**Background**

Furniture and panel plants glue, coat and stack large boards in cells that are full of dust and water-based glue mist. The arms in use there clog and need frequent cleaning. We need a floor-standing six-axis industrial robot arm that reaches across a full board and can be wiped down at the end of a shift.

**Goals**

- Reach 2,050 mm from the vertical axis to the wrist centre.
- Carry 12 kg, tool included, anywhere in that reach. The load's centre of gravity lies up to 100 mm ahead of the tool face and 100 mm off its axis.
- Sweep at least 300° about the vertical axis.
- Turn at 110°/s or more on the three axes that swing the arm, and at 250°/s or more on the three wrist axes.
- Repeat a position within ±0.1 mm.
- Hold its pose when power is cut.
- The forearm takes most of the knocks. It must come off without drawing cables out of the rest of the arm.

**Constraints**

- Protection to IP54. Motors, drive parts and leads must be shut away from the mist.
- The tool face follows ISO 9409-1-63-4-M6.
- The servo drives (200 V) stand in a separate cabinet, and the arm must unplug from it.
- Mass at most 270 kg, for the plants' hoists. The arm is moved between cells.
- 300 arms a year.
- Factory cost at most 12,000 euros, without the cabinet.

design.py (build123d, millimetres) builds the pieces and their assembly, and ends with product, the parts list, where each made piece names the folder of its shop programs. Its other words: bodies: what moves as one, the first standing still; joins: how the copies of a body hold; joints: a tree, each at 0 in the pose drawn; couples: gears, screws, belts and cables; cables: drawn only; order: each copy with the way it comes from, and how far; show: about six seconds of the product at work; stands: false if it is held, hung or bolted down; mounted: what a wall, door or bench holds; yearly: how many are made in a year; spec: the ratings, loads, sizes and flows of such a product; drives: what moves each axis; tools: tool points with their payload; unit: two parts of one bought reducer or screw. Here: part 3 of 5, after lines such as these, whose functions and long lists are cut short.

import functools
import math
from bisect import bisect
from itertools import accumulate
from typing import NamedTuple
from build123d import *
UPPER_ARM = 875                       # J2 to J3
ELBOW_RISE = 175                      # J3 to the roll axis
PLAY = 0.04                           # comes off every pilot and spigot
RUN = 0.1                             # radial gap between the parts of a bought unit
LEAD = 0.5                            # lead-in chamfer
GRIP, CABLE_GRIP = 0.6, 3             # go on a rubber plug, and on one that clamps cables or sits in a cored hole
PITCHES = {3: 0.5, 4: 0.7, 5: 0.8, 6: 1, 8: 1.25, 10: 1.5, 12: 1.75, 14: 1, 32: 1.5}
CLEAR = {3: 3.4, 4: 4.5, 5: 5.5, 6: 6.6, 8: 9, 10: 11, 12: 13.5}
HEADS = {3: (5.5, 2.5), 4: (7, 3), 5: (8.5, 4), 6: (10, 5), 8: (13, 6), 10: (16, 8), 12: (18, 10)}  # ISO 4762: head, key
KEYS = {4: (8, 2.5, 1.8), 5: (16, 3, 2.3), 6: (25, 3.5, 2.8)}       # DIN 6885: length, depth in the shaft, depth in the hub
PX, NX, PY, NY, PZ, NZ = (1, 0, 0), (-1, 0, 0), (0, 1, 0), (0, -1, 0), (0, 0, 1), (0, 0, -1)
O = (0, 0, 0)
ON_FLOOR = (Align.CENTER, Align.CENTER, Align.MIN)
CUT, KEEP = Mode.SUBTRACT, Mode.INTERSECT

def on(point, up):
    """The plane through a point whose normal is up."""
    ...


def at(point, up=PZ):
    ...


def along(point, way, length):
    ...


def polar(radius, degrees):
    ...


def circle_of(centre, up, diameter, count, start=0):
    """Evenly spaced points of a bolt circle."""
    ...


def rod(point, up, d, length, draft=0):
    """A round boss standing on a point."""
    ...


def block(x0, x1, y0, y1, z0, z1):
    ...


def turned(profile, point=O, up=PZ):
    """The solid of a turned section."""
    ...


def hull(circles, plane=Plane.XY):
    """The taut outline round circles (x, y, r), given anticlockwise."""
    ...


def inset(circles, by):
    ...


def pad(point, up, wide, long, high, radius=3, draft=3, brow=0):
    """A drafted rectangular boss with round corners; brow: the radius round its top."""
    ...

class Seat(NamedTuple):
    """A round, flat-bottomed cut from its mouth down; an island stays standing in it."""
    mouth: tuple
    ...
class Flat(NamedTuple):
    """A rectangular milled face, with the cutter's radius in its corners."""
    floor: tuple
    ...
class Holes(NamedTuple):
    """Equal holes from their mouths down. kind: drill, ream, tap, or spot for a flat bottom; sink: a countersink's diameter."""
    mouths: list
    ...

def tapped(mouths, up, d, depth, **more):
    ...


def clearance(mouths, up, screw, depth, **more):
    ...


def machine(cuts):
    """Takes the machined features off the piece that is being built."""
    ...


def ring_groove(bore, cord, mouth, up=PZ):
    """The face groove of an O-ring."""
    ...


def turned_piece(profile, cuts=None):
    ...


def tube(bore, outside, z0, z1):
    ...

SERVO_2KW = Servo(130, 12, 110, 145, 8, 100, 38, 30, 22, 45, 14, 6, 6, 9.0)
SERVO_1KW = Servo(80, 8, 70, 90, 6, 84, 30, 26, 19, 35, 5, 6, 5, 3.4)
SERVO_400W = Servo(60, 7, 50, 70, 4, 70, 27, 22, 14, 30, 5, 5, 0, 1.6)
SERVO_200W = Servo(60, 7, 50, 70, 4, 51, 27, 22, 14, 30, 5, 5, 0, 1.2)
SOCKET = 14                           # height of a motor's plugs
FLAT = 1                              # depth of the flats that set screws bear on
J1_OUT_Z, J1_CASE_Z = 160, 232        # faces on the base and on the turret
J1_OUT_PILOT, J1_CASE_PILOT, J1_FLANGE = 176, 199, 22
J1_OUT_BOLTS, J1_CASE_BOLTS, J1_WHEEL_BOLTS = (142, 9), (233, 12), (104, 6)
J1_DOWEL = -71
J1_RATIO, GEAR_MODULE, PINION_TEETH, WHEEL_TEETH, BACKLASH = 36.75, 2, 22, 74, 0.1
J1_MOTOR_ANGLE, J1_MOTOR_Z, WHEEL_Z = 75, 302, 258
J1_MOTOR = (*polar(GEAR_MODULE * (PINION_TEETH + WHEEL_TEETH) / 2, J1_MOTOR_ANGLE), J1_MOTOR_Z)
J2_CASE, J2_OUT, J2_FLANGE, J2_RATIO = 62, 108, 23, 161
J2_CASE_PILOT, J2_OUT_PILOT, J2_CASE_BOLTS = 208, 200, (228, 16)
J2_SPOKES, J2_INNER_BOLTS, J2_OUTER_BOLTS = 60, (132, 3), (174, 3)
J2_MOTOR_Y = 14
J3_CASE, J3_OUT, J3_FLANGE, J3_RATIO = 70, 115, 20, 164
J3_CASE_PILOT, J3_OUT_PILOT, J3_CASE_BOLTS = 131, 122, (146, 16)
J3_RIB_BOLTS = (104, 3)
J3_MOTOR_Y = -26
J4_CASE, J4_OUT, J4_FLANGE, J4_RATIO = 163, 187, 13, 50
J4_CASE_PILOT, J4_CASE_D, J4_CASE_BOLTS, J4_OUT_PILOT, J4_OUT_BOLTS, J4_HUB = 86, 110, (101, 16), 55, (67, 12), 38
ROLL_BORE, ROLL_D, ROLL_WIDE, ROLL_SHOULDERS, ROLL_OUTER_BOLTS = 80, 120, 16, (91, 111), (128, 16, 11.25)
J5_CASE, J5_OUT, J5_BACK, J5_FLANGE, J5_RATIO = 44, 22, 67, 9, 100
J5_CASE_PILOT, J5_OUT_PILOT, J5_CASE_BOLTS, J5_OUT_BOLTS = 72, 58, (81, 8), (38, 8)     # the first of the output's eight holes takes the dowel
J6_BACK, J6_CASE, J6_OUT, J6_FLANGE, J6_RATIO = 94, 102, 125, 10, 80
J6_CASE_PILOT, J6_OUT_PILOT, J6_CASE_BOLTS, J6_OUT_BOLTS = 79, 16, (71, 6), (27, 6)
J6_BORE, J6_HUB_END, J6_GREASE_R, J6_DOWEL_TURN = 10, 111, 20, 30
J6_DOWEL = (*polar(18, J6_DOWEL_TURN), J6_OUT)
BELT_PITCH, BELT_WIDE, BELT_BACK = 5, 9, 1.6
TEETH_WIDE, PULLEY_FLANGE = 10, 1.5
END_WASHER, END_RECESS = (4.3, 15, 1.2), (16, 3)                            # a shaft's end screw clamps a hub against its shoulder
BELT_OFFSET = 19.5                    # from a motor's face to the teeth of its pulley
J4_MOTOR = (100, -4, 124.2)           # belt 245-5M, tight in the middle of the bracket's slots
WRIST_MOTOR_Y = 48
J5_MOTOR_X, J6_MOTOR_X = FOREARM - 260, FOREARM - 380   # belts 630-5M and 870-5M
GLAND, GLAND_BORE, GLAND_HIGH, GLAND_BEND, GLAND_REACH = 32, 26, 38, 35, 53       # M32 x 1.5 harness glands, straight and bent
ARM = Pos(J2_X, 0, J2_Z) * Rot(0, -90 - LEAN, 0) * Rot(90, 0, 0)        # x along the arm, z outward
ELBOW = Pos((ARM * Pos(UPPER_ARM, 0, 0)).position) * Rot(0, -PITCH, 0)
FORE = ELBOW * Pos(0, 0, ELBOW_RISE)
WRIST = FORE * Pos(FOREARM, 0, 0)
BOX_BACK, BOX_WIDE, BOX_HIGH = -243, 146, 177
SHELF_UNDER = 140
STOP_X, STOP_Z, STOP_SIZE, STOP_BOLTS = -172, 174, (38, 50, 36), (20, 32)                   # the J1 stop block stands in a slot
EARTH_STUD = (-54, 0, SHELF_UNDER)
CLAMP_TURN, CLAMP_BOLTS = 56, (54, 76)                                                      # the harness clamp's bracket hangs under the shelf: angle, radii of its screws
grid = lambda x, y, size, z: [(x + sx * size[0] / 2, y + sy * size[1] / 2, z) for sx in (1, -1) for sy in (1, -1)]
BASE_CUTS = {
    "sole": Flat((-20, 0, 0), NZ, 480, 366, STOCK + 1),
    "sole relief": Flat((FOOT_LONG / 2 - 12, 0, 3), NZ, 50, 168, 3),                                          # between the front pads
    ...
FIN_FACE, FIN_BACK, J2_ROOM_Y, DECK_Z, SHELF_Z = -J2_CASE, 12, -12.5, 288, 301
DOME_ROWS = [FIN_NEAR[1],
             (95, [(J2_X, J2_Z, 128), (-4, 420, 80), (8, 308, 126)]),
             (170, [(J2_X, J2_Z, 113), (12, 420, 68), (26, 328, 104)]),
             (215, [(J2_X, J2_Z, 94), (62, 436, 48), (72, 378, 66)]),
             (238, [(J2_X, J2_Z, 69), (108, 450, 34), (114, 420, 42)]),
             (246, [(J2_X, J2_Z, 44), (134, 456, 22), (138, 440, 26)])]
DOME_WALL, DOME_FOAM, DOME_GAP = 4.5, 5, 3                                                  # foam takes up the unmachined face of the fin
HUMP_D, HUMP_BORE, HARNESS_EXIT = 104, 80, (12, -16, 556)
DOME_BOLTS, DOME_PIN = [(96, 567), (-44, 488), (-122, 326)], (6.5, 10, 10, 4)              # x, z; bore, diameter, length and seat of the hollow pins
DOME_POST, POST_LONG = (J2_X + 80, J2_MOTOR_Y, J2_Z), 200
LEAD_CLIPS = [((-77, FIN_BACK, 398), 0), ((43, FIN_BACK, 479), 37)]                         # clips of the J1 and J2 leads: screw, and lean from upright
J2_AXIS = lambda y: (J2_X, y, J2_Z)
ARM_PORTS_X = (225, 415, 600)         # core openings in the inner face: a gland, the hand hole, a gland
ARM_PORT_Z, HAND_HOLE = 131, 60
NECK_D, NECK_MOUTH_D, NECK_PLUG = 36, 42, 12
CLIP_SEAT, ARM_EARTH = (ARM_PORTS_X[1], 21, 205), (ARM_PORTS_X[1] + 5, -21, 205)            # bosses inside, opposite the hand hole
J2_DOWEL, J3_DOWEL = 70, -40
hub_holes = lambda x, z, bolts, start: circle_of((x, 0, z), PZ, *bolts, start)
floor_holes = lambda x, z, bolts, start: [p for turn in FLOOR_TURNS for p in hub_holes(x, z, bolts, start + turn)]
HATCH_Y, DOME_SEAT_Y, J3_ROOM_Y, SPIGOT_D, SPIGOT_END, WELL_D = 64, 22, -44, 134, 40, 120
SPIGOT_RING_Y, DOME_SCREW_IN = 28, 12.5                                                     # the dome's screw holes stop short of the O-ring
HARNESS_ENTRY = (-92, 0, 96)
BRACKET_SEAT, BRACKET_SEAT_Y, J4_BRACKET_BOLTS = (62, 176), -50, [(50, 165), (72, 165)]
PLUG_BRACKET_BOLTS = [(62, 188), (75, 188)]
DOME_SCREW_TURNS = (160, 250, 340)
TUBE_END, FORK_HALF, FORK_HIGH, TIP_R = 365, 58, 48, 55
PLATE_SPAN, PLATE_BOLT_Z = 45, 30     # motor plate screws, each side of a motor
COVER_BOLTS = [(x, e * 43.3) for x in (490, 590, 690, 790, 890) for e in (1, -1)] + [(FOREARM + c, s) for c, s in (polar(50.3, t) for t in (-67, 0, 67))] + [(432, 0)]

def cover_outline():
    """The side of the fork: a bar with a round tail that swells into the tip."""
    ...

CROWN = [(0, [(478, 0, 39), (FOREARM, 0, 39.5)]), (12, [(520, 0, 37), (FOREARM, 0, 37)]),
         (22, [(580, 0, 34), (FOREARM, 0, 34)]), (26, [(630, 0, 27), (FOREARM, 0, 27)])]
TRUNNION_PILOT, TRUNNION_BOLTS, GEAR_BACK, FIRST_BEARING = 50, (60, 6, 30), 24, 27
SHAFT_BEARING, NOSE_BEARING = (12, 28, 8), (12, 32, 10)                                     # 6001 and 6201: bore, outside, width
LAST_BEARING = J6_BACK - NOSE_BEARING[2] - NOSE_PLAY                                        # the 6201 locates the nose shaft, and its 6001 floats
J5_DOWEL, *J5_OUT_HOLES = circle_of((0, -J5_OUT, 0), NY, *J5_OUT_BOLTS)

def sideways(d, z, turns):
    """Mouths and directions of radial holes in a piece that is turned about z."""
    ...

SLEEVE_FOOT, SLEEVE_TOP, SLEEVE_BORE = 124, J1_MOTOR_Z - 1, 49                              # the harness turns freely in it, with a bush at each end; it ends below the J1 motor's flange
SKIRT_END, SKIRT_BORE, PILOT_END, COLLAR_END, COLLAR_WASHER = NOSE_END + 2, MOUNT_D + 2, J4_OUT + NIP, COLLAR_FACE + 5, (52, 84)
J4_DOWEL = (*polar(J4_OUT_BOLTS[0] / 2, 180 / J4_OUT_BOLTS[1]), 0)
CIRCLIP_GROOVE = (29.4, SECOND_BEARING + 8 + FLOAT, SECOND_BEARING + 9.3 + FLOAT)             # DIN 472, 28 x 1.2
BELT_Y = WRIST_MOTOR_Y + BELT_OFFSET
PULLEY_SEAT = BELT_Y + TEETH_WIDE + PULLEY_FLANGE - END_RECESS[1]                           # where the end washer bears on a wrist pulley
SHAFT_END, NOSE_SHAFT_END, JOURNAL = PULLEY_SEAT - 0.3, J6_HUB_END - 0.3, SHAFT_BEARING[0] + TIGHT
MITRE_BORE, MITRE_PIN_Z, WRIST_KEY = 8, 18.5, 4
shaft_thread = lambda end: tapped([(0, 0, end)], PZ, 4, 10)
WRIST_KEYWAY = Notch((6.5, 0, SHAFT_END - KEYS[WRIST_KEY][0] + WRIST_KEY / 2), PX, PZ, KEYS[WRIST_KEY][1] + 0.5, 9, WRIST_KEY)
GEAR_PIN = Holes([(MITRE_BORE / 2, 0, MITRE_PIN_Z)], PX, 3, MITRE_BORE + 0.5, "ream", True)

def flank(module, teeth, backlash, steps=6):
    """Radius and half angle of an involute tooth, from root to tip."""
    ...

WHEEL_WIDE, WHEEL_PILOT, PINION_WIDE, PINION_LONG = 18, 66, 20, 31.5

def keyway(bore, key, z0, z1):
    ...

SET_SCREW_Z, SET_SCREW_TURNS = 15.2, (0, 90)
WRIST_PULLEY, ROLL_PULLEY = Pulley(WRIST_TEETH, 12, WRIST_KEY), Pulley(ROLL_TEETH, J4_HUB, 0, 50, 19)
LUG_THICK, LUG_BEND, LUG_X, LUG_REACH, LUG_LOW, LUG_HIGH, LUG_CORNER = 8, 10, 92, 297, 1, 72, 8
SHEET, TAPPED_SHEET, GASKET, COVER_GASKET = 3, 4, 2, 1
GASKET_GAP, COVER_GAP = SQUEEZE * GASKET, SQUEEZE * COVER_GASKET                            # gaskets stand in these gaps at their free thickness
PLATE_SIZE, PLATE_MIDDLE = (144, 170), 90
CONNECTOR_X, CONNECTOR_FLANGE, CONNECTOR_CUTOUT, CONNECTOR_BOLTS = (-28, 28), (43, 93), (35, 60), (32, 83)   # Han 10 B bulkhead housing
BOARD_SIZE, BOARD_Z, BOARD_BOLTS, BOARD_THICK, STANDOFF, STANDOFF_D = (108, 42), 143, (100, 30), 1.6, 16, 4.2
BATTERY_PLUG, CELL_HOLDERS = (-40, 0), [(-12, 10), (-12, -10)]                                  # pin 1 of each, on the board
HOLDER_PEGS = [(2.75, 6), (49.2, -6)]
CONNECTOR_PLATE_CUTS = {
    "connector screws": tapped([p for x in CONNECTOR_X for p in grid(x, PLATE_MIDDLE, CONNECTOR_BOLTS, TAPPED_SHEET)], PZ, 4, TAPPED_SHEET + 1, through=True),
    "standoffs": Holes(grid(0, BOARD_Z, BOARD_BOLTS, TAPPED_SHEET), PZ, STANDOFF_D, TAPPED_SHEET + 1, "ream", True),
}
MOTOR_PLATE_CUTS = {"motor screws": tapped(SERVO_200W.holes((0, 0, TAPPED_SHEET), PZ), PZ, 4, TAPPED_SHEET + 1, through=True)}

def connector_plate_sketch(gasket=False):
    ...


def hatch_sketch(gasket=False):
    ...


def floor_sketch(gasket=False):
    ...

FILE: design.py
def cover_gasket_sketch():
    with BuildSketch() as gasket:
        add(cover_outline())
        add(Face(hull(inset(CROWN[0][1], 1))), mode=CUT)
        with Locations(COVER_BOLTS):
            Circle(CLEAR[3] / 2, mode=CUT)
    return gasket.sketch


def dome_gasket_sketch():
    """Self-adhesive; the three hollow pins locate it."""
    outline = inset(DOME_ROWS[0][1], 1)
    with BuildSketch() as gasket:
        add(Face(hull(outline)))
        add(Face(hull(inset(outline, 8))), mode=CUT)
        with Locations(DOME_BOLTS):
            Circle(16)
            Circle(DOME_PIN[1] / 2 + 0.25, mode=CUT)
        add(Face(hull(outline)), mode=KEEP)
        with Locations((0, SHELF_Z)):
            Rectangle(900, 400, align=(Align.CENTER, Align.MAX), mode=CUT)
    return gasket.sketch


def motor_plate_sketch():
    with BuildSketch() as plate:
        RectangleRounded(2 * PLATE_SPAN + 20, 72, 5)
        Circle(SERVO_200W.pilot / 2 + 0.15, mode=CUT)
        with GridLocations(2 * PLATE_SPAN, 2 * PLATE_BOLT_Z, 2, 2):
            SlotCenterToCenter(6, CLEAR[4], mode=CUT)
    return plate.sketch


def collar_washer_sketch():
    with BuildSketch() as washer:
        Circle(COLLAR_WASHER[1] / 2)
        Circle(COLLAR_WASHER[0] / 2, mode=CUT)
        with PolarLocations(J4_OUT_BOLTS[0] / 2, J4_OUT_BOLTS[1]):
            Circle(CLEAR[6] / 2, mode=CUT)
    return washer.sketch


def flat_piece(sketch, thickness, cuts=None):
    with BuildPart() as piece:
        extrude(sketch, amount=thickness, dir=PZ)
        machine(cuts or {})
    return piece.part


def make_connector_plate():
    return flat_piece(connector_plate_sketch(), TAPPED_SHEET, CONNECTOR_PLATE_CUTS)


def make_plate_gasket():
    return flat_piece(connector_plate_sketch(gasket=True), GASKET)


def make_floor_cover():
    return flat_piece(floor_sketch(), SHEET)


def make_floor_gasket():
    return flat_piece(floor_sketch(gasket=True), GASKET)


def make_elbow_cover():
    return flat_piece(hatch_sketch(), SHEET)


def make_elbow_gasket():
    return flat_piece(hatch_sketch(gasket=True), COVER_GASKET)


def make_cover_gasket():
    return flat_piece(cover_gasket_sketch(), COVER_GASKET)


def make_dome_gasket():
    return flat_piece(dome_gasket_sketch(), DOME_FOAM)


def make_motor_plate():
    return flat_piece(motor_plate_sketch(), TAPPED_SHEET, MOTOR_PLATE_CUTS)


def make_collar_washer():
    return flat_piece(collar_washer_sketch(), SHEET)


def make_battery_board():
    with BuildPart() as board:
        with BuildSketch():
            Rectangle(*BOARD_SIZE)
            with GridLocations(*BOARD_BOLTS, 2, 2):
                Circle(1.6, mode=CUT)
            with Locations(CELL_HOLDERS), Locations(HOLDER_PEGS):
                Circle(1.3, mode=CUT)
        extrude(amount=BOARD_THICK)
    return board.part


# The J4 motor bracket is drawn where it stands in the elbow
BRACKET_BEND, BRACKET_HALF, BRACKET_SLOT = 4, 31, 5
BRACKET_FOOT = [(J4_MOTOR[0] - BRACKET_BEND, J4_MOTOR[2] - BRACKET_HALF), (J4_MOTOR[0] - BRACKET_BEND, J4_MOTOR[2] + BRACKET_HALF), (86, J4_MOTOR[2] + BRACKET_HALF),
                (81, 175), (49, 175), (41, 167), (41, 146), (82, J4_MOTOR[2] - BRACKET_HALF)]
MOTOR_BRACKET_CUTS = {"motor screws": tapped(SERVO_400W.holes(along(J4_MOTOR, PX, TAPPED_SHEET), PX), PX, 4, TAPPED_SHEET + 1, through=True)}


def make_motor_bracket():
    x, y, z = J4_MOTOR
    with BuildPart() as bracket:
        with BuildSketch(Plane.XY.offset(z - BRACKET_HALF)) as plan:
            Polygon((x - BRACKET_BEND - 1, BRACKET_SEAT_Y), (x + TAPPED_SHEET, BRACKET_SEAT_Y), (x + TAPPED_SHEET, y + BRACKET_HALF), (x, y + BRACKET_HALF),
                    (x, BRACKET_SEAT_Y + TAPPED_SHEET), (x - BRACKET_BEND - 1, BRACKET_SEAT_Y + TAPPED_SHEET), align=None)
            fillet(plan.vertices().sort_by_distance((x + TAPPED_SHEET, BRACKET_SEAT_Y))[0], BRACKET_BEND + TAPPED_SHEET)
            fillet(plan.vertices().sort_by_distance((x, BRACKET_SEAT_Y + TAPPED_SHEET))[0], BRACKET_BEND)
        extrude(amount=2 * BRACKET_HALF)
        with BuildSketch(Plane.XZ.offset(-BRACKET_SEAT_Y)):
            Polygon(*BRACKET_FOOT, align=None)
            with Locations(J4_BRACKET_BOLTS):
                SlotCenterToCenter(BRACKET_SLOT, CLEAR[5], rotation=90, mode=CUT)
        extrude(amount=-TAPPED_SHEET)
        add(rod(J4_MOTOR, PX, SERVO_400W.pilot + 0.3, TAPPED_SHEET), mode=CUT)
        machine(MOTOR_BRACKET_CUTS)
    return bracket.part


# The plug bracket holds the four sockets at which the forearm's cables part from the arm's; it is drawn where it stands in the elbow
PLUG_X, PLUG_Z, PLUG_PITCH, PLUG_PANEL, PLUG_STRAP, PLUG_TOE, PLUG_THREAD, PLUG_END = 42, 183, 18, 40, 16, 81, 14, 40
PLUG_BRACKET_CUTS = {"sockets": tapped([(PLUG_X, y, z) for y, z, _ in grid(0, PLUG_Z, (PLUG_PITCH, PLUG_PITCH), 0)], PX, PLUG_THREAD, TAPPED_SHEET + 1, through=True)}


def make_plug_bracket():
    back, top = PLUG_X - TAPPED_SHEET, BRACKET_SEAT_Y + TAPPED_SHEET
    with BuildPart() as bracket:
        with BuildSketch(Plane.XY.offset(PLUG_BRACKET_BOLTS[0][1] - PLUG_STRAP / 2)) as plan:
            Polygon((back, BRACKET_SEAT_Y), (PLUG_TOE, BRACKET_SEAT_Y), (PLUG_TOE, top), (PLUG_X, top), (PLUG_X, 0), (back, 0), align=None)
            fillet(plan.vertices().sort_by_distance((back, BRACKET_SEAT_Y))[0], BRACKET_BEND + TAPPED_SHEET)
            fillet(plan.vertices().sort_by_distance((PLUG_X, top))[0], BRACKET_BEND)
        extrude(amount=PLUG_STRAP)
        add(pad((back, 0, PLUG_Z), PX, PLUG_PANEL, PLUG_PANEL, TAPPED_SHEET, 4, 0))
        add([rod((x, BRACKET_SEAT_Y, z), PY, CLEAR[4], TAPPED_SHEET) for x, z in PLUG_BRACKET_BOLTS], mode=CUT)
        machine(PLUG_BRACKET_CUTS)
    return bracket.part


# The clamp bracket is drawn with x along its screws. The harness curves round the base, from corner to corner on one circle, and crosses it square
HARNESS_Z, LOOP_R, LOOP_TURNS = 46, 120, (136, CLAMP_TURN + 25, CLAMP_TURN - 25, -25, -80, -135)
CLAMP_R, CLAMP_EYE, CLAMP_STRAP, CLAMP_TOE, CLAMP_HEEL = polar(LOOP_R, LOOP_TURNS[1] - CLAMP_TURN)[0], 33, (45, 89), -9, 14
CLAMP_PANEL_TOP = SHELF_UNDER - TAPPED_SHEET - BRACKET_BEND


def clamp_panel_sketch():
    """The upright leg of the clamp bracket, in x and z."""
    left, right = CLAMP_STRAP
    with BuildSketch() as panel:
        add(Face(hull([(CLAMP_R, HARNESS_Z, CLAMP_EYE), (right - 5, CLAMP_PANEL_TOP - 14, 5), (left + 5, CLAMP_PANEL_TOP - 14, 5)])))
        with Locations((left, CLAMP_PANEL_TOP)):
            Rectangle(right - left, 14, align=(Align.MIN, Align.MAX))
        with Locations((CLAMP_R, HARNESS_Z)):
            Circle(SLEEVE_BORE / 2, mode=CUT)
    return panel.sketch

def make_clamp_bracket():
    left, right = CLAMP_STRAP
    under, outer = SHELF_UNDER - TAPPED_SHEET, CLAMP_HEEL + TAPPED_SHEET
    with BuildPart() as bracket:
        with BuildSketch(Plane.YZ.offset(left)) as plan:
            Polygon((CLAMP_TOE, under), (CLAMP_HEEL, under), (CLAMP_HEEL, CLAMP_PANEL_TOP - 1), (outer, CLAMP_PANEL_TOP - 1), (outer, SHELF_UNDER), (CLAMP_TOE, SHELF_UNDER), align=None)
            fillet(plan.vertices().sort_by_distance((outer, SHELF_UNDER))[0], BRACKET_BEND + TAPPED_SHEET)
            fillet(plan.vertices().sort_by_distance((CLAMP_HEEL, under))[0], BRACKET_BEND)
        extrude(amount=right - left)
        extrude(Plane.XZ.offset(-outer) * clamp_panel_sketch(), amount=TAPPED_SHEET, dir=NY)
        add([rod((x, 0, under), PZ, CLEAR[6], TAPPED_SHEET) for x in CLAMP_BOLTS], mode=CUT)
    return bracket.part


# ================================================================ elbow dome and J1 stop block
SPUN_WALL, SPUN_LONG, SPUN_CORNER, SPUN_TAPER, SPUN_FLARE = 1.5, 166, 44, 1.2, 1
ELBOW_DOME_CUTS = {f"screw {k + 1}": clearance([mouth], up, 4, SPUN_WALL + 1)
                   for k, (mouth, up) in enumerate(sideways(SPIGOT_D + 2 * SPUN_WALL, SPUN_LONG - DOME_SCREW_IN, DOME_SCREW_TURNS))}


def dome_line(grow=0):
    """Half the inside of the elbow dome as (r, z): its crown lies on z = 0, its flared mouth looks up."""
    r = SPIGOT_D / 2 - SPUN_TAPER - SPUN_CORNER
    with BuildLine() as line:
        Line((0, -grow), (r, -grow))
        corner = CenterArc((r, SPUN_CORNER), SPUN_CORNER + grow, -90, 90)
        Polyline(corner @ 1, (SPIGOT_D / 2 + grow, SPUN_LONG - 20), (SPIGOT_D / 2 + grow, SPUN_LONG - 4), (SPIGOT_D / 2 + SPUN_FLARE + grow, SPUN_LONG - grow * SPUN_FLARE / 4))
    return line.wire()


def make_elbow_dome():
    inside, outside = dome_line(), dome_line(SPUN_WALL)
    with BuildPart() as dome:
        with BuildSketch(Plane.XZ):
            with BuildLine():
                add([inside, outside])
                Line((0, 0), (0, -SPUN_WALL))
                Line(inside @ 1, outside @ 1)
            make_face()
        revolve(axis=Axis.Z)
        machine(ELBOW_DOME_CUTS)
    return dome.part


STOP_FOOT, STOP_WEB, STOP_BUFFER_Z = 14, 14, 25                                             # an upright web on a wide foot, with a buffer on each side
STOP_BLOCK_CUTS = {
    **{f"{side} rebate": Flat((0, s * (STOP_WEB / 2 + 11), STOP_FOOT), PZ, STOP_SIZE[0] + 6, 22, STOP_SIZE[2] - STOP_FOOT + 1, 1.5) for side, s in (("right", -1), ("left", 1))},
    "heads": Holes(grid(0, 0, STOP_BOLTS, STOP_FOOT), PZ, 14, 7, "spot"),
    "screws": clearance(grid(0, 0, STOP_BOLTS, STOP_FOOT - 7), PZ, 8, STOP_FOOT - 6.5),
    "buffers": tapped([(0, STOP_WEB / 2, STOP_BUFFER_Z)], PY, 6, STOP_WEB + 1, through=True),
}


def make_stop_block():
    with BuildPart() as stop:
        Box(*STOP_SIZE, align=ON_FLOOR)
        machine(STOP_BLOCK_CUTS)
    return stop.part


def thread(holes):
    """The tapped holes of a bought piece, as the product lists them."""
    return [{"male": False, "d": holes.d, "pitch": PITCHES[holes.d], "from": list(p), "to": list(along(p, holes.up, -holes.depth))} for p in holes.mouths]


def motor_section(size, z0, z1):
    """A length of a motor's body, fluted at the corners to pass its screws."""
    with BuildPart() as body:
        with BuildSketch(Plane.XY.offset(z0)):
            RectangleRounded(size.square, size.square, size.square / 8)
            with PolarLocations(size.bolt_circle / 2 + 10, 4, 45):
                SlotCenterToCenter(20, HEADS[size.screw][0] + 4, mode=CUT)
        extrude(amount=z1 - z0)
    return body.part


drum_d = lambda size: round(size.square * 0.52)
shoulder_d = lambda size: size.shaft + 6
tail_d = lambda size: round(size.shaft * 0.7)
end_thread = lambda size: tapped([(0, 0, size.shaft_length)], PZ, size.end_screw, 19)
power_plug = lambda size: (size.square / 2, size.square / 5, -size.stator - size.brake / 2)
encoder_plug = lambda size: (size.square / 2, -size.square / 6, size.encoder / 2 - size.length)


def make_stator(size):
    """Flange, housing and winding of a servomotor; its face is z = 0 and its shaft points up."""
    with BuildPart() as stator:
        with BuildSketch():
            RectangleRounded(size.square, size.square, size.square / 12)
        extrude(amount=-size.flange)
        add(motor_section(size, -size.stator, -size.flange))
        add(turned([(0, 0), (size.pilot - PLAY, 0), (size.pilot - PLAY, 3, LEAD), (0, 3)]))
        add(turned([(0, 4), (shoulder_d(size) + RUN, 4), (shoulder_d(size) + RUN, -size.flange - 4), (drum_d(size) + 1, -size.flange - 4),
                    (drum_d(size) + 1, 8 - size.stator), (tail_d(size) + RUN, 8 - size.stator), (tail_d(size) + RUN, -size.stator), (0, -size.stator)]), mode=CUT)
        machine({"screws": clearance(size.holes(O, PZ), PZ, size.screw, size.flange + 0.5)})
    return stator.part


def make_rotor(size):
    front, back, tail = -size.flange - 4 - RUN, 8 - size.stator + RUN, 8 - size.length
    disc = -size.stator - size.brake / 2
    with BuildPart() as rotor:
        add(turned([(0, size.shaft_length), (size.shaft, size.shaft_length, LEAD), (size.shaft, size.shoulder), (shoulder_d(size), size.shoulder),
                    (shoulder_d(size), front),
                    (drum_d(size), front), (drum_d(size), back), (tail_d(size), back), (tail_d(size), disc + 2), (drum_d(size), disc + 2), (drum_d(size), disc - 2),
                    (tail_d(size), disc - 2), (tail_d(size), tail), (0, tail)]))
        add(make_key(size.key).moved(key_place(size)), mode=CUT)
        if size.end_screw:
            machine({"end screw": end_thread(size)})
    return rotor.part


def make_brake(size):
    """The spring-applied brake round the rotor's disc, with the power plug."""
    with BuildPart() as brake:
        add(motor_section(size, -size.stator - size.brake, -size.stator))
        add(rod((0, 0, -size.stator), NZ, tail_d(size) + 2, size.brake), mode=CUT)
        add(rod((0, 0, 2.3 - size.stator - size.brake / 2), NZ, drum_d(size) + 2, 4.6), mode=CUT)
        add(pad(power_plug(size), PX, 14, 20, SOCKET, 2, 0))
    return brake.part


def make_encoder(size):
    """The multi-turn encoder in its cap, with its plug."""
    with BuildPart() as encoder:
        top = size.encoder - size.length
        add(turned([(tail_d(size) + 1, top), (0.62 * size.square + 14, top), (0.62 * size.square + 10, -size.length, 3), (0, -size.length),
                    (0, 7 - size.length), (tail_d(size) + 1, 7 - size.length)]))
        add(pad(along(encoder_plug(size), NX, size.square / 3), PX, 12, 16, size.square / 3 + SOCKET, 2, 0))
    return encoder.part


key_place = lambda size: at((size.shaft / 2 - KEYS[size.key][1], 0, size.shaft_length - 15.5), PX)


@functools.cache
def make_key(wide):
    with BuildPart() as key:
        with BuildSketch():
            SlotOverall(KEYS[wide][0], wide, rotation=90)
        extrude(amount=wide)
    return key.part


# Reducers: each is a case, an output and an input, with z as in the comment.
g = 2 * RUN
J4_TAIL, J4_SHOULDER, J4_FACE = J4_MOTOR[0] + BELT_OFFSET - J4_CASE, J4_HUB + 4, J4_OUT - J4_CASE
REDUCERS = {
    # z up from the base's shelf
    "J1 case": ([(176 + g, 8), (210, 8, 1), (210, 50), (250, 50, 1), (250, 72), (J1_CASE_PILOT - PLAY, 72), (J1_CASE_PILOT - PLAY, 84, LEAD), (176 + g, 84),
                 (176 + g, 74 + RUN),
                 (186 + g, 74 + RUN), (186 + g, 18 - RUN), (176 + g, 18 - RUN)],
                {"screws": clearance(circle_of((0, 0, 72), PZ, *J1_CASE_BOLTS), PZ, 10, J1_FLANGE + 0.5), "O-ring": ring_groove(204, 3, (0, 0, 72))}),
    "J1 carrier": ([(73, 0), (J1_OUT_PILOT - PLAY, 0, LEAD), (J1_OUT_PILOT - PLAY, 18), (186, 18), (186, 74), (176, 74), (176, 86), (73, 86), (73, 68 + RUN),
                    (84 + g, 68 + RUN),
                    (84 + g, 58 - RUN), (73, 58 - RUN)],
                   {"screws": tapped(circle_of(O, NZ, *J1_OUT_BOLTS), NZ, 12, 24), "dowel": Holes([(J1_DOWEL, 0, 0)], NZ, 10, 11, "spot"),
                    "O-ring": ring_groove(104, 3, O, NZ)}),
    "J1 input": ([(58, 46), (73 - RUN, 46), (73 - RUN, 58), (84, 58), (84, 68), (73 - RUN, 68), (73 - RUN, 87), (120, 87), (120, 98), (WHEEL_PILOT - PLAY, 98),
                  (WHEEL_PILOT - PLAY, 101, LEAD), (58, 101)],
                 {"screws": tapped(circle_of((0, 0, 98), PZ, *J1_WHEEL_BOLTS), PZ, 5, 11, through=True)}),
    # z from the case's seat toward the upper arm; the grease's way past cranks, discs and spur gears is drawn as three holes and a recess
    "J2 case": ([(196 + g, -34), (J2_CASE_PILOT - PLAY, -34, LEAD), (J2_CASE_PILOT - PLAY, 0), (244, 0), (244, J2_FLANGE, LEAD), (212, J2_FLANGE),
                 (212, 40, LEAD), (200 + g, 40),
                 (200 + g, 22 - RUN), (180 + g, 22 - RUN), (180 + g, RUN - 20), (196 + g, RUN - 20)],
                {"screws": clearance(circle_of((0, 0, J2_FLANGE), PZ, *J2_CASE_BOLTS), PZ, 8, J2_FLANGE + 0.5), "O-ring": ring_groove(210, 2, O, NZ)}),
    "J2 carrier": ([(41, -42), (196, -42), (196, -20), (180, -20), (180, 22), (J2_OUT_PILOT - PLAY, 22), (J2_OUT_PILOT - PLAY, 46, LEAD), (25, 46), (25, -23), (41, -23)],
                   {"inner screws": tapped(hub_holes(0, 46, J2_INNER_BOLTS, J2_SPOKES), PZ, 12, 20),
                    "outer screws": tapped(hub_holes(0, 46, J2_OUTER_BOLTS, J2_SPOKES), PZ, 10, 18),
                    "floor screws": tapped(floor_holes(0, 46, J2_OUTER_BOLTS, J2_SPOKES), PZ, 10, 18),
                    "dowel": Holes([(J2_DOWEL, 0, 46)], PZ, 10, 11, "spot"), "O-ring": ring_groove(100, 3, (0, 0, 46)),
                    "grease room": Seat((0, 0, 46), PZ, 92, 3), "grease ways": Holes(circle_of((0, 0, 46), PZ, 76, 3), PZ, 12, 89, through=True)}),
    "J2 input": ([(22.02, -62, LEAD), (40, -62), (40, -24), (24, -24), (24, 34, 1), (6.6, 34), (6.6, -30.5), (22.02, -30.5)], {}),
    "J3 case": ([(120 + g, -16), (J3_CASE_PILOT - PLAY, -16, LEAD), (J3_CASE_PILOT - PLAY, 0), (159, 0), (159, J3_FLANGE, LEAD), (133, J3_FLANGE),
                 (133, 39, LEAD), (122 + g, 39),
                 (122 + g, 22 - RUN), (106 + g, 22 - RUN), (106 + g, RUN - 8), (120 + g, RUN - 8)],
                {"screws": clearance(circle_of((0, 0, J3_FLANGE), PZ, *J3_CASE_BOLTS), PZ, 6, J3_FLANGE + 0.5), "O-ring": ring_groove(133, 1.5, O, NZ)}),
    "J3 carrier": ([(33, -22), (120, -22), (120, -8), (106, -8), (106, 22), (J3_OUT_PILOT - PLAY, 22), (J3_OUT_PILOT - PLAY, 45, LEAD), (21, 45), (21, -2), (33, -2)],
                   {"rib screws": tapped(hub_holes(0, 45, J3_RIB_BOLTS, 0), PZ, 10, 18), "floor screws": tapped(floor_holes(0, 45, J3_RIB_BOLTS, 0), PZ, 10, 18),
                    "dowel": Holes([(J3_DOWEL, 0, 45)], PZ, 8, 9, "spot"), "O-ring": ring_groove(58, 2, (0, 0, 45)),
                    "grease room": Seat((0, 0, 45), PZ, 52, 3), "grease ways": Holes(circle_of((0, 0, 45), PZ, 43, 3), PZ, 7, 68, through=True)}),
    "J3 input": ([(19.02, -39, LEAD), (32, -39), (32, -3), (20, -3), (20, 34, 1), (5.5, 34), (5.5, -8.5), (19.02, -8.5)], {}),
    # z from the case's seat toward the wrist
    "J4 case": ([(J4_SHOULDER + g, -16), (J4_CASE_PILOT - PLAY, -16, LEAD), (J4_CASE_PILOT - PLAY, 0), (J4_CASE_D, 0), (J4_CASE_D, J4_FLANGE, LEAD),
                 (78 + g, J4_FLANGE), (78 + g, 6 - RUN), (70 + g, 6 - RUN), (70 + g, -10), (J4_SHOULDER + g, -10)],
                {"screws": clearance(circle_of((0, 0, J4_FLANGE), PZ, *J4_CASE_BOLTS), PZ, 4, J4_FLANGE + 0.5)}),
    "J4 output": ([(64 + g, -9), (70, -9), (70, 6), (78, 6), (78, 14), (ROLL_SHOULDERS[0], 14), (ROLL_SHOULDERS[0], J4_FACE, LEAD), (J4_OUT_PILOT - PLAY, J4_FACE),
                   (J4_OUT_PILOT - PLAY, J4_FACE + 4, LEAD), (J4_HUB + g, J4_FACE + 4), (J4_HUB + g, 6), (64 + g, 6)],
                  {"screws": tapped(circle_of((0, 0, J4_FACE), PZ, *J4_OUT_BOLTS), PZ, 6, 11), "dowel": Holes([along(J4_DOWEL, PZ, J4_FACE)], PZ, 5, 7, "spot")}),
    "J4 input": ([(29, J4_TAIL), (J4_HUB, J4_TAIL, LEAD), (J4_HUB, J4_TAIL + ROLL_PULLEY.long), (J4_SHOULDER, J4_TAIL + ROLL_PULLEY.long), (J4_SHOULDER, RUN - 10),
                  (64, RUN - 10), (64, 6 - RUN), (J4_HUB, 6 - RUN), (J4_HUB, J4_FACE), (29, J4_FACE)],
                 {f"flat {t}": Flat((*polar(J4_HUB / 2 - FLAT, t), SET_SCREW_Z + J4_TAIL), (*polar(1, t), 0), 20, 7, 2, 1.5) for t in SET_SCREW_TURNS}),
    # z from the middle of the fork toward its right tip
    "J5 case": ([(58 + g, 33), (J5_CASE_PILOT - PLAY, 33, LEAD), (J5_CASE_PILOT - PLAY, J5_CASE), (90, J5_CASE), (90, 53, LEAD), (70, 53), (70, 59, LEAD), (58, 59),
                 (58, J5_BACK, 1), (15 + g, J5_BACK), (15 + g, 57), (54 + g, 57), (54 + g, 40 + RUN), (64 + g, 40 + RUN), (64 + g, 36 - RUN), (58 + g, 36 - RUN)],
                {"screws": clearance(circle_of((0, 0, 53), PZ, *J5_CASE_BOLTS), PZ, 3, J5_FLANGE + 0.5)}),
    "J5 output": ([(0, J5_OUT), (J5_OUT_PILOT - PLAY, J5_OUT, LEAD), (J5_OUT_PILOT - PLAY, 36), (64, 36), (64, 40), (54, 40), (54, 56), (50 + g, 56),
                   (50 + g, 44), (0, 44)],
                  {"screws": tapped(circle_of((0, 0, J5_OUT), NZ, *J5_OUT_BOLTS)[1:], NZ, 5, 12), "dowel": Holes([(J5_DOWEL[0], 0, J5_OUT)], NZ, 5, 6, "spot")}),
    "J5 input": ([(0, 44 + RUN), (50, 44 + RUN), (50, 57 - RUN), (15, 57 - RUN), (15, BELT_Y), (12, BELT_Y), (12, SHAFT_END, LEAD), (0, SHAFT_END)],
                 {"keyway": WRIST_KEYWAY, "end screw": shaft_thread(SHAFT_END)}),
    # z from the wrist centre toward the tool
    "J6 case": ([(25, J6_BACK), (60, J6_BACK, LEAD), (60, J6_CASE), (J6_CASE_PILOT - PLAY, J6_CASE, LEAD), (J6_CASE_PILOT - PLAY, 112), (60, 112), (60, 123),
                 (44 + g, 123), (44 + g, 120 + RUN), (50 + g, 120 + RUN), (50 + g, 115 - RUN), (44 + g, 115 - RUN), (44 + g, 99), (25, 99)],
                {"screws": clearance(circle_of((0, 0, 112), PZ, *J6_CASE_BOLTS), PZ, 3, J6_FLANGE + 0.5),
                 "grease ways": Holes([(s * J6_GREASE_R, 0, J6_BACK) for s in (1, -1)], NZ, 4, 5.5, through=True)}),
    "J6 output": ([(40 + g, 100), (44, 100), (44, 115), (50, 115), (50, 120), (44, 120), (44, J6_OUT), (J6_OUT_PILOT, J6_OUT, 0.3), (J6_OUT_PILOT, 114), (40 + g, 114)],
                  {"screws": tapped(circle_of((0, 0, J6_OUT), PZ, *J6_OUT_BOLTS), PZ, 5, 7.5), "dowel": Holes([J6_DOWEL], PZ, 4, 5, "spot")}),
    "J6 input": ([(J6_BORE, LAST_BEARING + NOSE_BEARING[2], 0.3), (16, LAST_BEARING + NOSE_BEARING[2]), (16, 99 + LEAD), (40, 99 + LEAD), (40, 114 - LEAD),
                  (END_RECESS[0], 114 - LEAD), (END_RECESS[0], J6_HUB_END), (J6_BORE, J6_HUB_END)], {}),
}
ROLL_BEARING = {
    "inner": [(ROLL_BORE, 0, LEAD), (96, 0), (96, 4), (104, 4), (104, 12), (96, 12), (96, ROLL_WIDE), (ROLL_BORE, ROLL_WIDE, LEAD)],
    "outer": [(96 + g, 0), (ROLL_D, 0, LEAD), (ROLL_D, ROLL_WIDE, LEAD), (96 + g, ROLL_WIDE), (96 + g, 12 + RUN), (104 + g, 12 + RUN), (104 + g, 4 - RUN), (96 + g, 4 - RUN)],
}


def make_reducer_part(name):
    with BuildPart() as part:
        add(turned_piece(*REDUCERS[name]))
        if name == "J2 input":
            add(keyway(SERVO_2KW.shaft, SERVO_2KW.key, -63, -30.5), mode=CUT)
        if name == "J3 input":
            add(keyway(SERVO_1KW.shaft, SERVO_1KW.key, -40, -8.5), mode=CUT)
        if name == "J6 input":
            add(block(J6_BORE / 2 - FLAT + 0.02, 6, -4, 4, J6_BACK + 4, J6_HUB_END))
    return part.part


MITRE_MODULE, MITRE_TEETH = 1.25, 20
MITRE_CUTS = {"pin": Holes([(10, 0, MITRE_PIN_Z)], PX, GEAR_PIN.d, 21, through=True)}


def make_mitre_gear(phase):
    """A stock mitre gear with its cone's apex at the origin; phase turns its teeth against the cross pin."""
    pitch, lean = MITRE_MODULE * MITRE_TEETH / 2, math.sqrt(0.5)
    side = [(r * lean / (2 * pitch - r * lean), a / lean) for r, a in flank(MITRE_MODULE, MITRE_TEETH / lean, 0.16, 4)]
    outline = [polar(r, phase + 360 * k / MITRE_TEETH + s * a) for k in range(MITRE_TEETH) for s, points in ((-1, side), (1, side[::-1])) for r, a in points]
    cone = Solid.make_loft([Wire.make_polygon([(x * z, y * z, z) for x, y in outline]) for z in (6, 15)], True)
    with BuildPart() as gear:
        add(turned([(8, 9.6), (15.2, 9.6), (18.8, 7.8), (27.2, 11.4), (22, 14), (8, 14)]))
        add(cone, mode=KEEP)
        add(turned([(8, 13.9), (20, 13.9), (20, GEAR_BACK, 2), (8, GEAR_BACK)]))
        machine(MITRE_CUTS)
    return gear.part


def make_belt(small, large, span):
    """A toothed belt round pulleys at the origin and at x = span; its teeth are left off"""
    wheels = [(0, 0, small.d / 2), (span, 0, large.d / 2)]
    with BuildPart() as belt:
        with BuildSketch(Plane.XY.offset((TEETH_WIDE - BELT_WIDE) / 2)):
            add(Face(hull(inset(wheels, -BELT_BACK))))
            add(Face(hull(wheels)), mode=CUT)
        extrude(amount=BELT_WIDE)
    return belt.part


CODING_PIN = lambda power: (14 if power else -14, 29, 27)
HOOD_PEGS = [(-25, e * 28, 35) for e in (1, -1)]                                            # the levers hook over them


def make_connector(power):
    """A 10 B bulkhead housing with its insert, coding pin and two locking levers, on z = 0."""
    with BuildPart() as housing:
        add(pad(O, PZ, *CONNECTOR_FLANGE, 4, 3, 0))
        add(pad(O, PZ, 41, 72, 27, 5, 0))
        add(pad(O, NZ, 34, 58, 18, 2, 0))
        add(rod(CODING_PIN(power), PZ, 4, 12))
        for s in (1, -1):
            add([rod((s * 20, y, 15), (s, 0, 0), 8, 5) for y in (-22, 22)])
            for e in (1, -1):
                cheek = Face(hull([(e * 22, 15, 6), (e * 50, 10, 3), (e * 28, 35, 5)][::e], Plane.YZ.offset(s * 23 - 1)))
                add(Solid.extrude(cheek, (2, 0, 0)))
            add(rod((-23, s * 50, 10), PX, 5, 46))
        add([rod(peg, PX, 5, 50) for peg in HOOD_PEGS], mode=CUT)
        machine({"screws": clearance(grid(0, 0, CONNECTOR_BOLTS, 4), PZ, 4, 4.5)})
    return housing.part


def make_connector_gasket():
    with BuildPart() as gasket:
        with BuildSketch():
            RectangleRounded(*CONNECTOR_FLANGE, 3)
            RectangleRounded(*CONNECTOR_CUTOUT, 2, mode=CUT)
            with GridLocations(*CONNECTOR_BOLTS, 2, 2):
                Circle(CLEAR[4] / 2, mode=CUT)
        extrude(amount=COVER_GASKET)
    return gasket.part


def make_hood(power):
    with BuildPart() as hood:
        add(pad((0, 0, 27), PZ, 43, 75, 24, 5, 0))
        add([rod(peg, PX, 5, 50) for peg in HOOD_PEGS])
        add(pad((0, 0, 51), PZ, 42, 73, 34, 6, 9))
        add(rod(CODING_PIN(power), PZ, 4.4, 13), mode=CUT)
    return hood.part


@functools.cache
def make_wrist_socket(power):
    """An M12 panel socket on z = 0, with its thread below; a key codes it."""
    with BuildPart() as socket:
        with BuildSketch():
            RegularPolygon(7.5, 6, major_radius=False)
        extrude(amount=3)
        add([rod(O, NZ, PLUG_THREAD, 10), rod(O, PZ, 12, 13)])
        add(pad((4 if power else -4, 0, 5), PZ, 2, 2, 8, 0.5, 0), mode=CUT)
    return socket.part


@functools.cache
def make_wrist_plug(power):
    with BuildPart() as plug:
        add(turned([(12.1, 4), (14.5, 4, LEAD), (14.5, 28), (9, PLUG_END), (0, PLUG_END), (0, 13), (12.1, 13)]))
        add(pad((4 if power else -4, 0, 6), PZ, 1.8, 1.8, 7, 0.5, 0))
    return plug.part


def make_circlip():
    with BuildPart() as clip:
        with BuildSketch(Plane.XY.offset(CIRCLIP_GROOVE[1])):
            Circle(CIRCLIP_GROOVE[0] / 2)
            with Locations((0.6, 0)):
                Circle(12.4, mode=CUT)
            with Locations((13, 0)):
                Rectangle(6, 7, mode=CUT)
            with Locations((11, 4.6), (11, -4.6)):
                Circle(2.2)
                Circle(1, mode=CUT)
        extrude(amount=1.2)
    return clip.part


def make_cable_lug():
    with BuildPart() as lug:
        with BuildSketch():
            add(Face(hull([(0, 0, 5), (0, 12, 2)])))
            Circle(2.65, mode=CUT)
        extrude(amount=1)
        add(rod((0, 8, 2.4), PY, 4.4, 9))
    return lug.part


POST_THREAD = tapped([(0, 0, POST_LONG)], PZ, 6, 20)


def make_dome_post():
    with BuildPart() as post:
        with BuildSketch():
            RegularPolygon(5, 6, major_radius=False)
        extrude(amount=POST_LONG)
        add(rod(O, NZ, 6, 9))
        machine({"screw": POST_THREAD})
    return post.part


def make_dome_spacer():
    """A hollow spring pin round each rim screw: it locates the dome and its gasket, and sets the gap."""
    bore, d, long, _ = DOME_PIN
    with BuildPart() as pin:
        add(turned([(bore, 0), (d + 0.05, 0, 0.8), (d + 0.05, long, 0.8), (bore, long)]))
        add(block(0, d, -0.5, 0.5, 0, long), mode=CUT)
    return pin.part


def make_lip_seal(shaft, outside, wide):
    return turned_piece([(shaft - 0.4, 1), (shaft + 4, 0), (outside + 0.25, 0), (outside + 0.25, wide, LEAD), (outside - 3, wide), (outside - 3, 2.5),
                         (shaft + 4, 2.5), (shaft + 3, wide - 2), (shaft - 0.4, wide - 3)])


def make_plug(hole, long, grip=GRIP):
    """A push-in rubber plug with its flange on z = 0."""
    return turned_piece([(0, 2.5), (hole + 6, 2.5, 1), (hole + 6, 0), (hole + grip, 0), (hole + grip, -long, grip / 2 + 0.7), (0, -long)])


HARNESS_Y, BESIDE = -8, [(-6, 13, 8), (-15, 8, 5), (6, 13, 8), (15, 8, 5)]                     # the arm's bundle, and x, y, d of the J1 and J2 cables
BUNDLE_R, BUNDLE_TURN, SPREAD = 6.6, -68, 1.3                                                    # the bundle fans out in the clamp, which has a way for each cable
BUNDLE = [*((*polar(BUNDLE_R, BUNDLE_TURN + 360 * k / 7), d) for k, d in enumerate((6, 5, 6, 5, 6, 5, 5))), (0, 0, 6),
          (*polar(BUNDLE_R + 2.2, BUNDLE_TURN + 360 * 5.5 / 7), 3)]                                # the last is the upper arm's earth wire
BUNDLE_WAYS = [(SPREAD * x, SPREAD * y + HARNESS_Y, d) for x, y, d in BUNDLE]
WRIST_WAYS = [(-5, 2, 6), (2, 6, 5), (5, -2, 6), (-2, -6, 5)]                                    # y, z, d of the J5 and J6 cables
# Between its plug and the wrist clamp each of the forearm's cables is free for 0.5 m: through the J4 sleeve, and in a loose turn inside the tube.
TURN_START, TURN_RISE, TURN_STEP, TURN_RADII = 244, 7, 42, (0, 32, *[38] * 9, 32, 0)


def make_cable_clamp(hole, ways):
    """A split rubber cable entry, which its hole squeezes on to the cables; ways are x, y, d as seen from behind."""
    with BuildPart() as clamp:
        add(make_plug(hole, 12, CABLE_GRIP))
        with BuildSketch(Plane.XY.offset(2.5)):
            for x, y, d in ways:
                with Locations((x, -y)):
                    Circle(d / 2)
        extrude(amount=-15, mode=CUT)
    return clamp.part


CLIP_TAB, CLIP_WIDE, CLIP_WALL = 2, 14, 3
PAIR_CLIP, BUNDLE_CLIP = [(15, 8), (24, 5)], [(CLIP_SEAT[1], 21)]                           # each way's distance from the screw, and its diameter
clip_high = lambda ways: ways[0][1] / 2 + CLIP_WALL


def make_cable_clip(ways):
    """A cushioned clip on z = 0, with its screw at the origin; the cables run along y."""
    high = clip_high(ways)
    with BuildPart() as clip:
        with BuildSketch():
            with Locations((ways[0][0], 0)):
                Rectangle(ways[0][0], CLIP_WIDE, align=(Align.MAX, Align.CENTER))
            Circle(CLIP_WIDE / 2)
            Circle(CLEAR[5] / 2, mode=CUT)
        extrude(amount=CLIP_TAB)
        for mode, wall in ((Mode.ADD, CLIP_WALL - 0.5), (CUT, 0)):
            add([rod((x, -CLIP_WIDE / 2, high), PY, d + 2 * wall, CLIP_WIDE) for x, d in ways], mode=mode)
    return clip.part


def make_core_plug():
    """A rubber bung with its nose on z = 0."""
    return turned_piece([(0, 0), (NECK_MOUTH_D + CABLE_GRIP, 0, 2.5), (NECK_MOUTH_D + CABLE_GRIP, NECK_PLUG, 1), (0, NECK_PLUG)])


def make_gland(bent):
    """A gland on z = 0, with its thread below; the bent one swivels, opens along its bend, and looks along x."""
    mouth = on((GLAND_REACH, 0, GLAND_HIGH), NX) if bent else on((0, 0, GLAND_HIGH), NZ)
    with BuildPart() as gland:
        with BuildLine(Plane.XZ) as way:
            if bent:
                FilletPolyline((0, -9), (0, GLAND_HIGH), (GLAND_REACH, GLAND_HIGH), radius=GLAND_BEND)
            else:
                Line((0, -9), (0, GLAND_HIGH))
        with BuildSketch(Plane.XY.offset(-9)):
            Circle(GLAND / 2)
            Circle(GLAND_BORE / 2, mode=CUT)
        sweep(path=way.wire())
        for plane, long in ((Plane.XY, 3), (mouth, 16)):
            with BuildSketch(plane):
                RegularPolygon(GLAND / 2 + 2, 6, major_radius=False)
                Circle(GLAND_BORE / 2, mode=CUT)
            extrude(amount=long)
    return gland.part


STANDOFF_THREAD = tapped([(0, 0, STANDOFF)], PZ, 3, 9)


def make_standoff():
    return turned_piece([(0, 0), (STANDOFF_D + 0.04, 0), (STANDOFF_D + 0.04, TAPPED_SHEET), (STANDOFF_D, TAPPED_SHEET), (STANDOFF_D, STANDOFF), (0, STANDOFF)],
                        {"screw": STANDOFF_THREAD})


def make_buffer():
    """A polyurethane buffer on z = 0, with its stud below."""
    return turned_piece([(0, 8), (20, 8, 2), (20, 0), (6, 0), (6, -6.5, LEAD), (0, -6.5)])


def make_sleeve_bush():
    """A nylon edge bush with its collar on z = 0."""
    return turned_piece([(45, -8), (SLEEVE_BORE + 0.1, -8, LEAD), (SLEEVE_BORE + 0.1, 0), (53, 0), (53, 3, LEAD), (45, 3, 2)])


def make_ring(bore, outside, z0, z1):
    return turned_piece(tube(bore, outside, z0, z1))


def make_bearing_ring(bore, outside, wide, outer):
    """One ring of a ball bearing; the outer one takes in the shields and the balls, which run in the inner one's groove."""
    split = bore + 0.32 * (outside - bore)
    race = lambda d: [(d, 0.3 * wide), (d - 0.2 * wide, 0.4 * wide), (d - 0.2 * wide, 0.6 * wide), (d, 0.7 * wide)]
    if outer:
        return turned_piece([(split + RUN, 0.3), (outside - split + bore, 0.3), (outside - split + bore, 0), (outside, 0, 0.3), (outside, wide, 0.3),
                             (outside - split + bore, wide), (outside - split + bore, wide - 0.3), (split + RUN, wide - 0.3), *race(split + RUN)[::-1]])
    return turned_piece([(bore, 0, 0.3), (split, 0), *race(split), (split, wide), (bore, wide, 0.3)])


@functools.cache
def make_standard(name):
    """A screw, dowel or O-ring from its designation."""
    kind, size = name.split()
    d, length = (float(v) for v in (size.lstrip("M") + "x0").split("x")[:2])
    head, key = HEADS.get(d, (0, 0))
    socket = lambda top, flats, deep: extrude(Plane.XY.offset(top) * Face(Wire.make_polygon([polar(flats / math.sqrt(3), 60 * k) for k in range(6)])),
                                              amount=-deep, mode=CUT)
    shank = [(0, -length), (d, -length, 0.1 * min(d, 6))]
    with BuildPart() as part:
        if kind == "ISO4762":
            add(turned([*shank, (d, 0), (head, 0), (head, d, 0.1 * d), (0, d)]))
            socket(d, key, 0.55 * d)
        elif kind == "ISO7380":
            add(turned([*shank, (d, 0), (1.9 * d, 0), (1.9 * d, 0.1 * d), (1.5 * d, 0.4 * d), (0.8 * d, 0.55 * d), (0, 0.55 * d)]))
            socket(0.55 * d, 0.62 * d, 0.35 * d)
        elif kind == "ISO10642":
            add(turned([*shank, (d, -0.62 * d), (2.24 * d, 0), (0, 0)]))
            socket(0, 0.66 * d, 0.4 * d)
        elif kind == "ISO4026":
            add(turned([*shank, (d, 0), (0, 0)]))
            socket(0, d / 2, d / 2)
        elif kind == "ISO2338":
            add(turned([(0, 0), (d, 0, 0.6), (d, length, 0.6), (0, length)]))
        elif kind == "ORING":
            Torus((d + length) / 2, length / 2)
    return part.part


# ================================================================ where things stand
def toward(frame, way):
    """A direction of a link, in the product's frame."""
    return [round(v, 6) + 0.0 for v in (frame * Pos(way)).position - frame.position]


def spot(frame, point):
    return [round(v, 3) for v in (frame * Pos(point)).position]


WORLD = Location()
spin = lambda degrees: Rot(0, 0, degrees)
J1_UNIT = Pos(0, 0, J1_OUT_Z)
J2_UNIT, J2_CARRIER = at(J2_AXIS(-J2_CASE), NY), ARM * Pos(0, 0, J2_CASE)
J3_UNIT, J3_CARRIER = ELBOW * at((0, -J3_CASE, 0), NY), ARM * Pos(UPPER_ARM, 0, J3_CASE)
ROLL, J5_UNIT, CROSS, NOSE = FORE * at(O, PX), WRIST * at(O, NY), WRIST * at(O, PY), WRIST * at(O, PX)
J4_UNIT, ROLL_RING = ROLL * Pos(0, 0, J4_CASE), ROLL * Pos(0, 0, J4_OUT)
MOTORS = {  # axis: size, and the place of its flange; its plugs look along x
    "J1": (SERVO_2KW, at(J1_MOTOR, NZ) * spin(180)),
    "J2": (SERVO_2KW, at(J2_AXIS(J2_MOTOR_Y), NY) * spin(90)),
    "J3": (SERVO_1KW, ELBOW * at((0, J3_MOTOR_Y, 0), NY) * spin(90)),
    "J4": (SERVO_400W, ELBOW * at(J4_MOTOR, PX)),
    "J5": (SERVO_200W, FORE * at((J5_MOTOR_X, -WRIST_MOTOR_Y, 0), NY) * spin(180)),
    "J6": (SERVO_200W, FORE * at((J6_MOTOR_X, WRIST_MOTOR_Y, 0), PY) * spin(180)),
}
motor = lambda axis: MOTORS[axis][1]
WHEEL_PLACE = Pos(0, 0, WHEEL_Z) * spin(J1_MOTOR_ANGLE)
J1_SHAFT = at(J1_MOTOR, NZ) * spin(-J1_MOTOR_ANGLE - 180 / PINION_TEETH)                     # a gap faces the wheel's tooth
SHAFTS = {axis: J1_SHAFT if axis == "J1" else motor(axis) for axis in MOTORS}
PINION_END = SERVO_2KW.shoulder + PINION_LONG
PINION_PLACE = J1_SHAFT * Pos(0, 0, PINION_END) * Rot(180, 0, 0)
MOTOR_PULLEYS = {axis: motor(axis) * Pos(0, 0, BELT_OFFSET + TEETH_WIDE) * Rot(180, 0, 0) for axis in ("J4", "J5", "J6")}
WRIST_PULLEYS = [J5_UNIT * Pos(0, 0, BELT_Y), CROSS * Pos(0, 0, BELT_Y)]
ROLL_PULLEY_PLACE = ROLL * Pos(0, 0, J4_MOTOR[0] + BELT_OFFSET)
J4_SPAN = Vector(0, -J4_MOTOR[1], ELBOW_RISE - J4_MOTOR[2])
PLATE = Location(Plane((BOX_BACK - GASKET_GAP, 0, 0), x_dir=NY, z_dir=NX))
CONNECTORS = [PLATE * Pos(x, PLATE_MIDDLE, TAPPED_SHEET + COVER_GAP) for x in CONNECTOR_X]
BOARD = PLATE * Pos(0, BOARD_Z, TAPPED_SHEET - STANDOFF) * Rot(0, 180, 0)
STOP = Pos(STOP_X, 0, STOP_Z)

COVERS = [FORE * at((0, s * (FORK_HALF + COVER_GAP), 0), (0, s, 0)) for s in (-1, 1)]
ELBOW_DOME = ELBOW * at((0, DOME_SEAT_Y + SPUN_LONG, 0), NY)
GLANDS = [at(HARNESS_EXIT), ELBOW * at(HARNESS_ENTRY, NX)]
BENT_GLANDS = [ARM * at((x, 0, ARM_PORT_Z), NZ) * spin(turn) for x, turn in zip(ARM_PORTS_X[::2], (-45, -165))]
HARNESS_CLAMP = spin(CLAMP_TURN) * Location(Plane((CLAMP_R, CLAMP_HEEL, HARNESS_Z), x_dir=PZ, z_dir=NY)) * spin(LOOP_TURNS[0])
TURRET_CLIPS = [at(screw, PY) * spin(lean) for screw, lean in LEAD_CLIPS]
ARM_CLIP = ARM * at(CLIP_SEAT, NZ) * spin(90)
EARTH_LUGS = [at(EARTH_STUD, NZ), ARM * at(ARM_EARTH, NZ) * spin(90)]
WRIST_CLAMP = FORE * at((TUBE_END - 20, 0, 0), NX) * spin(-TURN_STEP * (len(TURN_RADII) - 1))
# The sockets of J5's power and encoder, then of J6's
WRIST_SOCKETS = [ELBOW * at(PLUG_BRACKET_CUTS["sockets"].mouths[k], PX) for k in (2, 0, 1, 3)]
SHAFT_ENDS = {"J5": J5_UNIT * Pos(0, 0, PULLEY_SEAT), "Cross": CROSS * Pos(0, 0, PULLEY_SEAT), "Nose": NOSE * Pos(0, 0, J6_HUB_END)}


def in_holes(frame, holes, lift=0):
    """A place over each hole, lifted by what the screw clamps."""
    return [frame * at(along(p, holes.up, lift), holes.up) for p in holes.mouths]


def in_all(frame, cuts, lift=0, word=""):
    return [p for name, holes in cuts.items() if word in name for p in in_holes(frame, holes, lift)]


sunk = lambda place, z, cord, way: place * Pos(0, 0, z - way * 0.39 * cord)
motor_screws = lambda axis: [motor(axis) * at(p, NZ) for p in MOTORS[axis][0].holes((0, 0, -MOTORS[axis][0].flange), PZ)]
# Cap screws are class 12.9. Every screw and plug goes in with threadlocker, which also seals those that pass a wall;
# the wrist's and J4's spigots and the heads of the elbow dome's screws take liquid gasket, which isn't drawn
FASTENERS = {  # name: designation, body, places
    "Bracket screw": ("ISO4762 M10x20", "base", in_all(WORLD, BASE_CUTS, LUG_THICK, "bracket screws")),
    "Plate screw": ("ISO4762 M5x12", "base", in_holes(WORLD, BASE_CUTS["plate screws"], GASKET_GAP + TAPPED_SHEET)),
    "Connector screw": ("ISO4762 M4x10", "base", in_holes(PLATE, CONNECTOR_PLATE_CUTS["connector screws"], COVER_GAP + 4)),
    "Board screw": ("ISO4762 M3x8", "base", [BOARD * Pos(p) for p in grid(0, 0, BOARD_BOLTS, BOARD_THICK)]),
    "Earth screw": ("ISO7380 M5x6", "base", in_holes(WORLD, BASE_CUTS["earth screws"])),
    "Earth stud": ("ISO4762 M5x10", "base", in_holes(WORLD, BASE_CUTS["earth stud"], 1.6)),
    "Clamp bracket screw": ("ISO4762 M6x14", "base", in_holes(WORLD, BASE_CUTS["clamp screws"], TAPPED_SHEET)),
    "Floor cover screw": ("ISO7380 M5x12", "base", in_holes(WORLD, BASE_CUTS["cover screws"], GASKET_GAP + SHEET)),
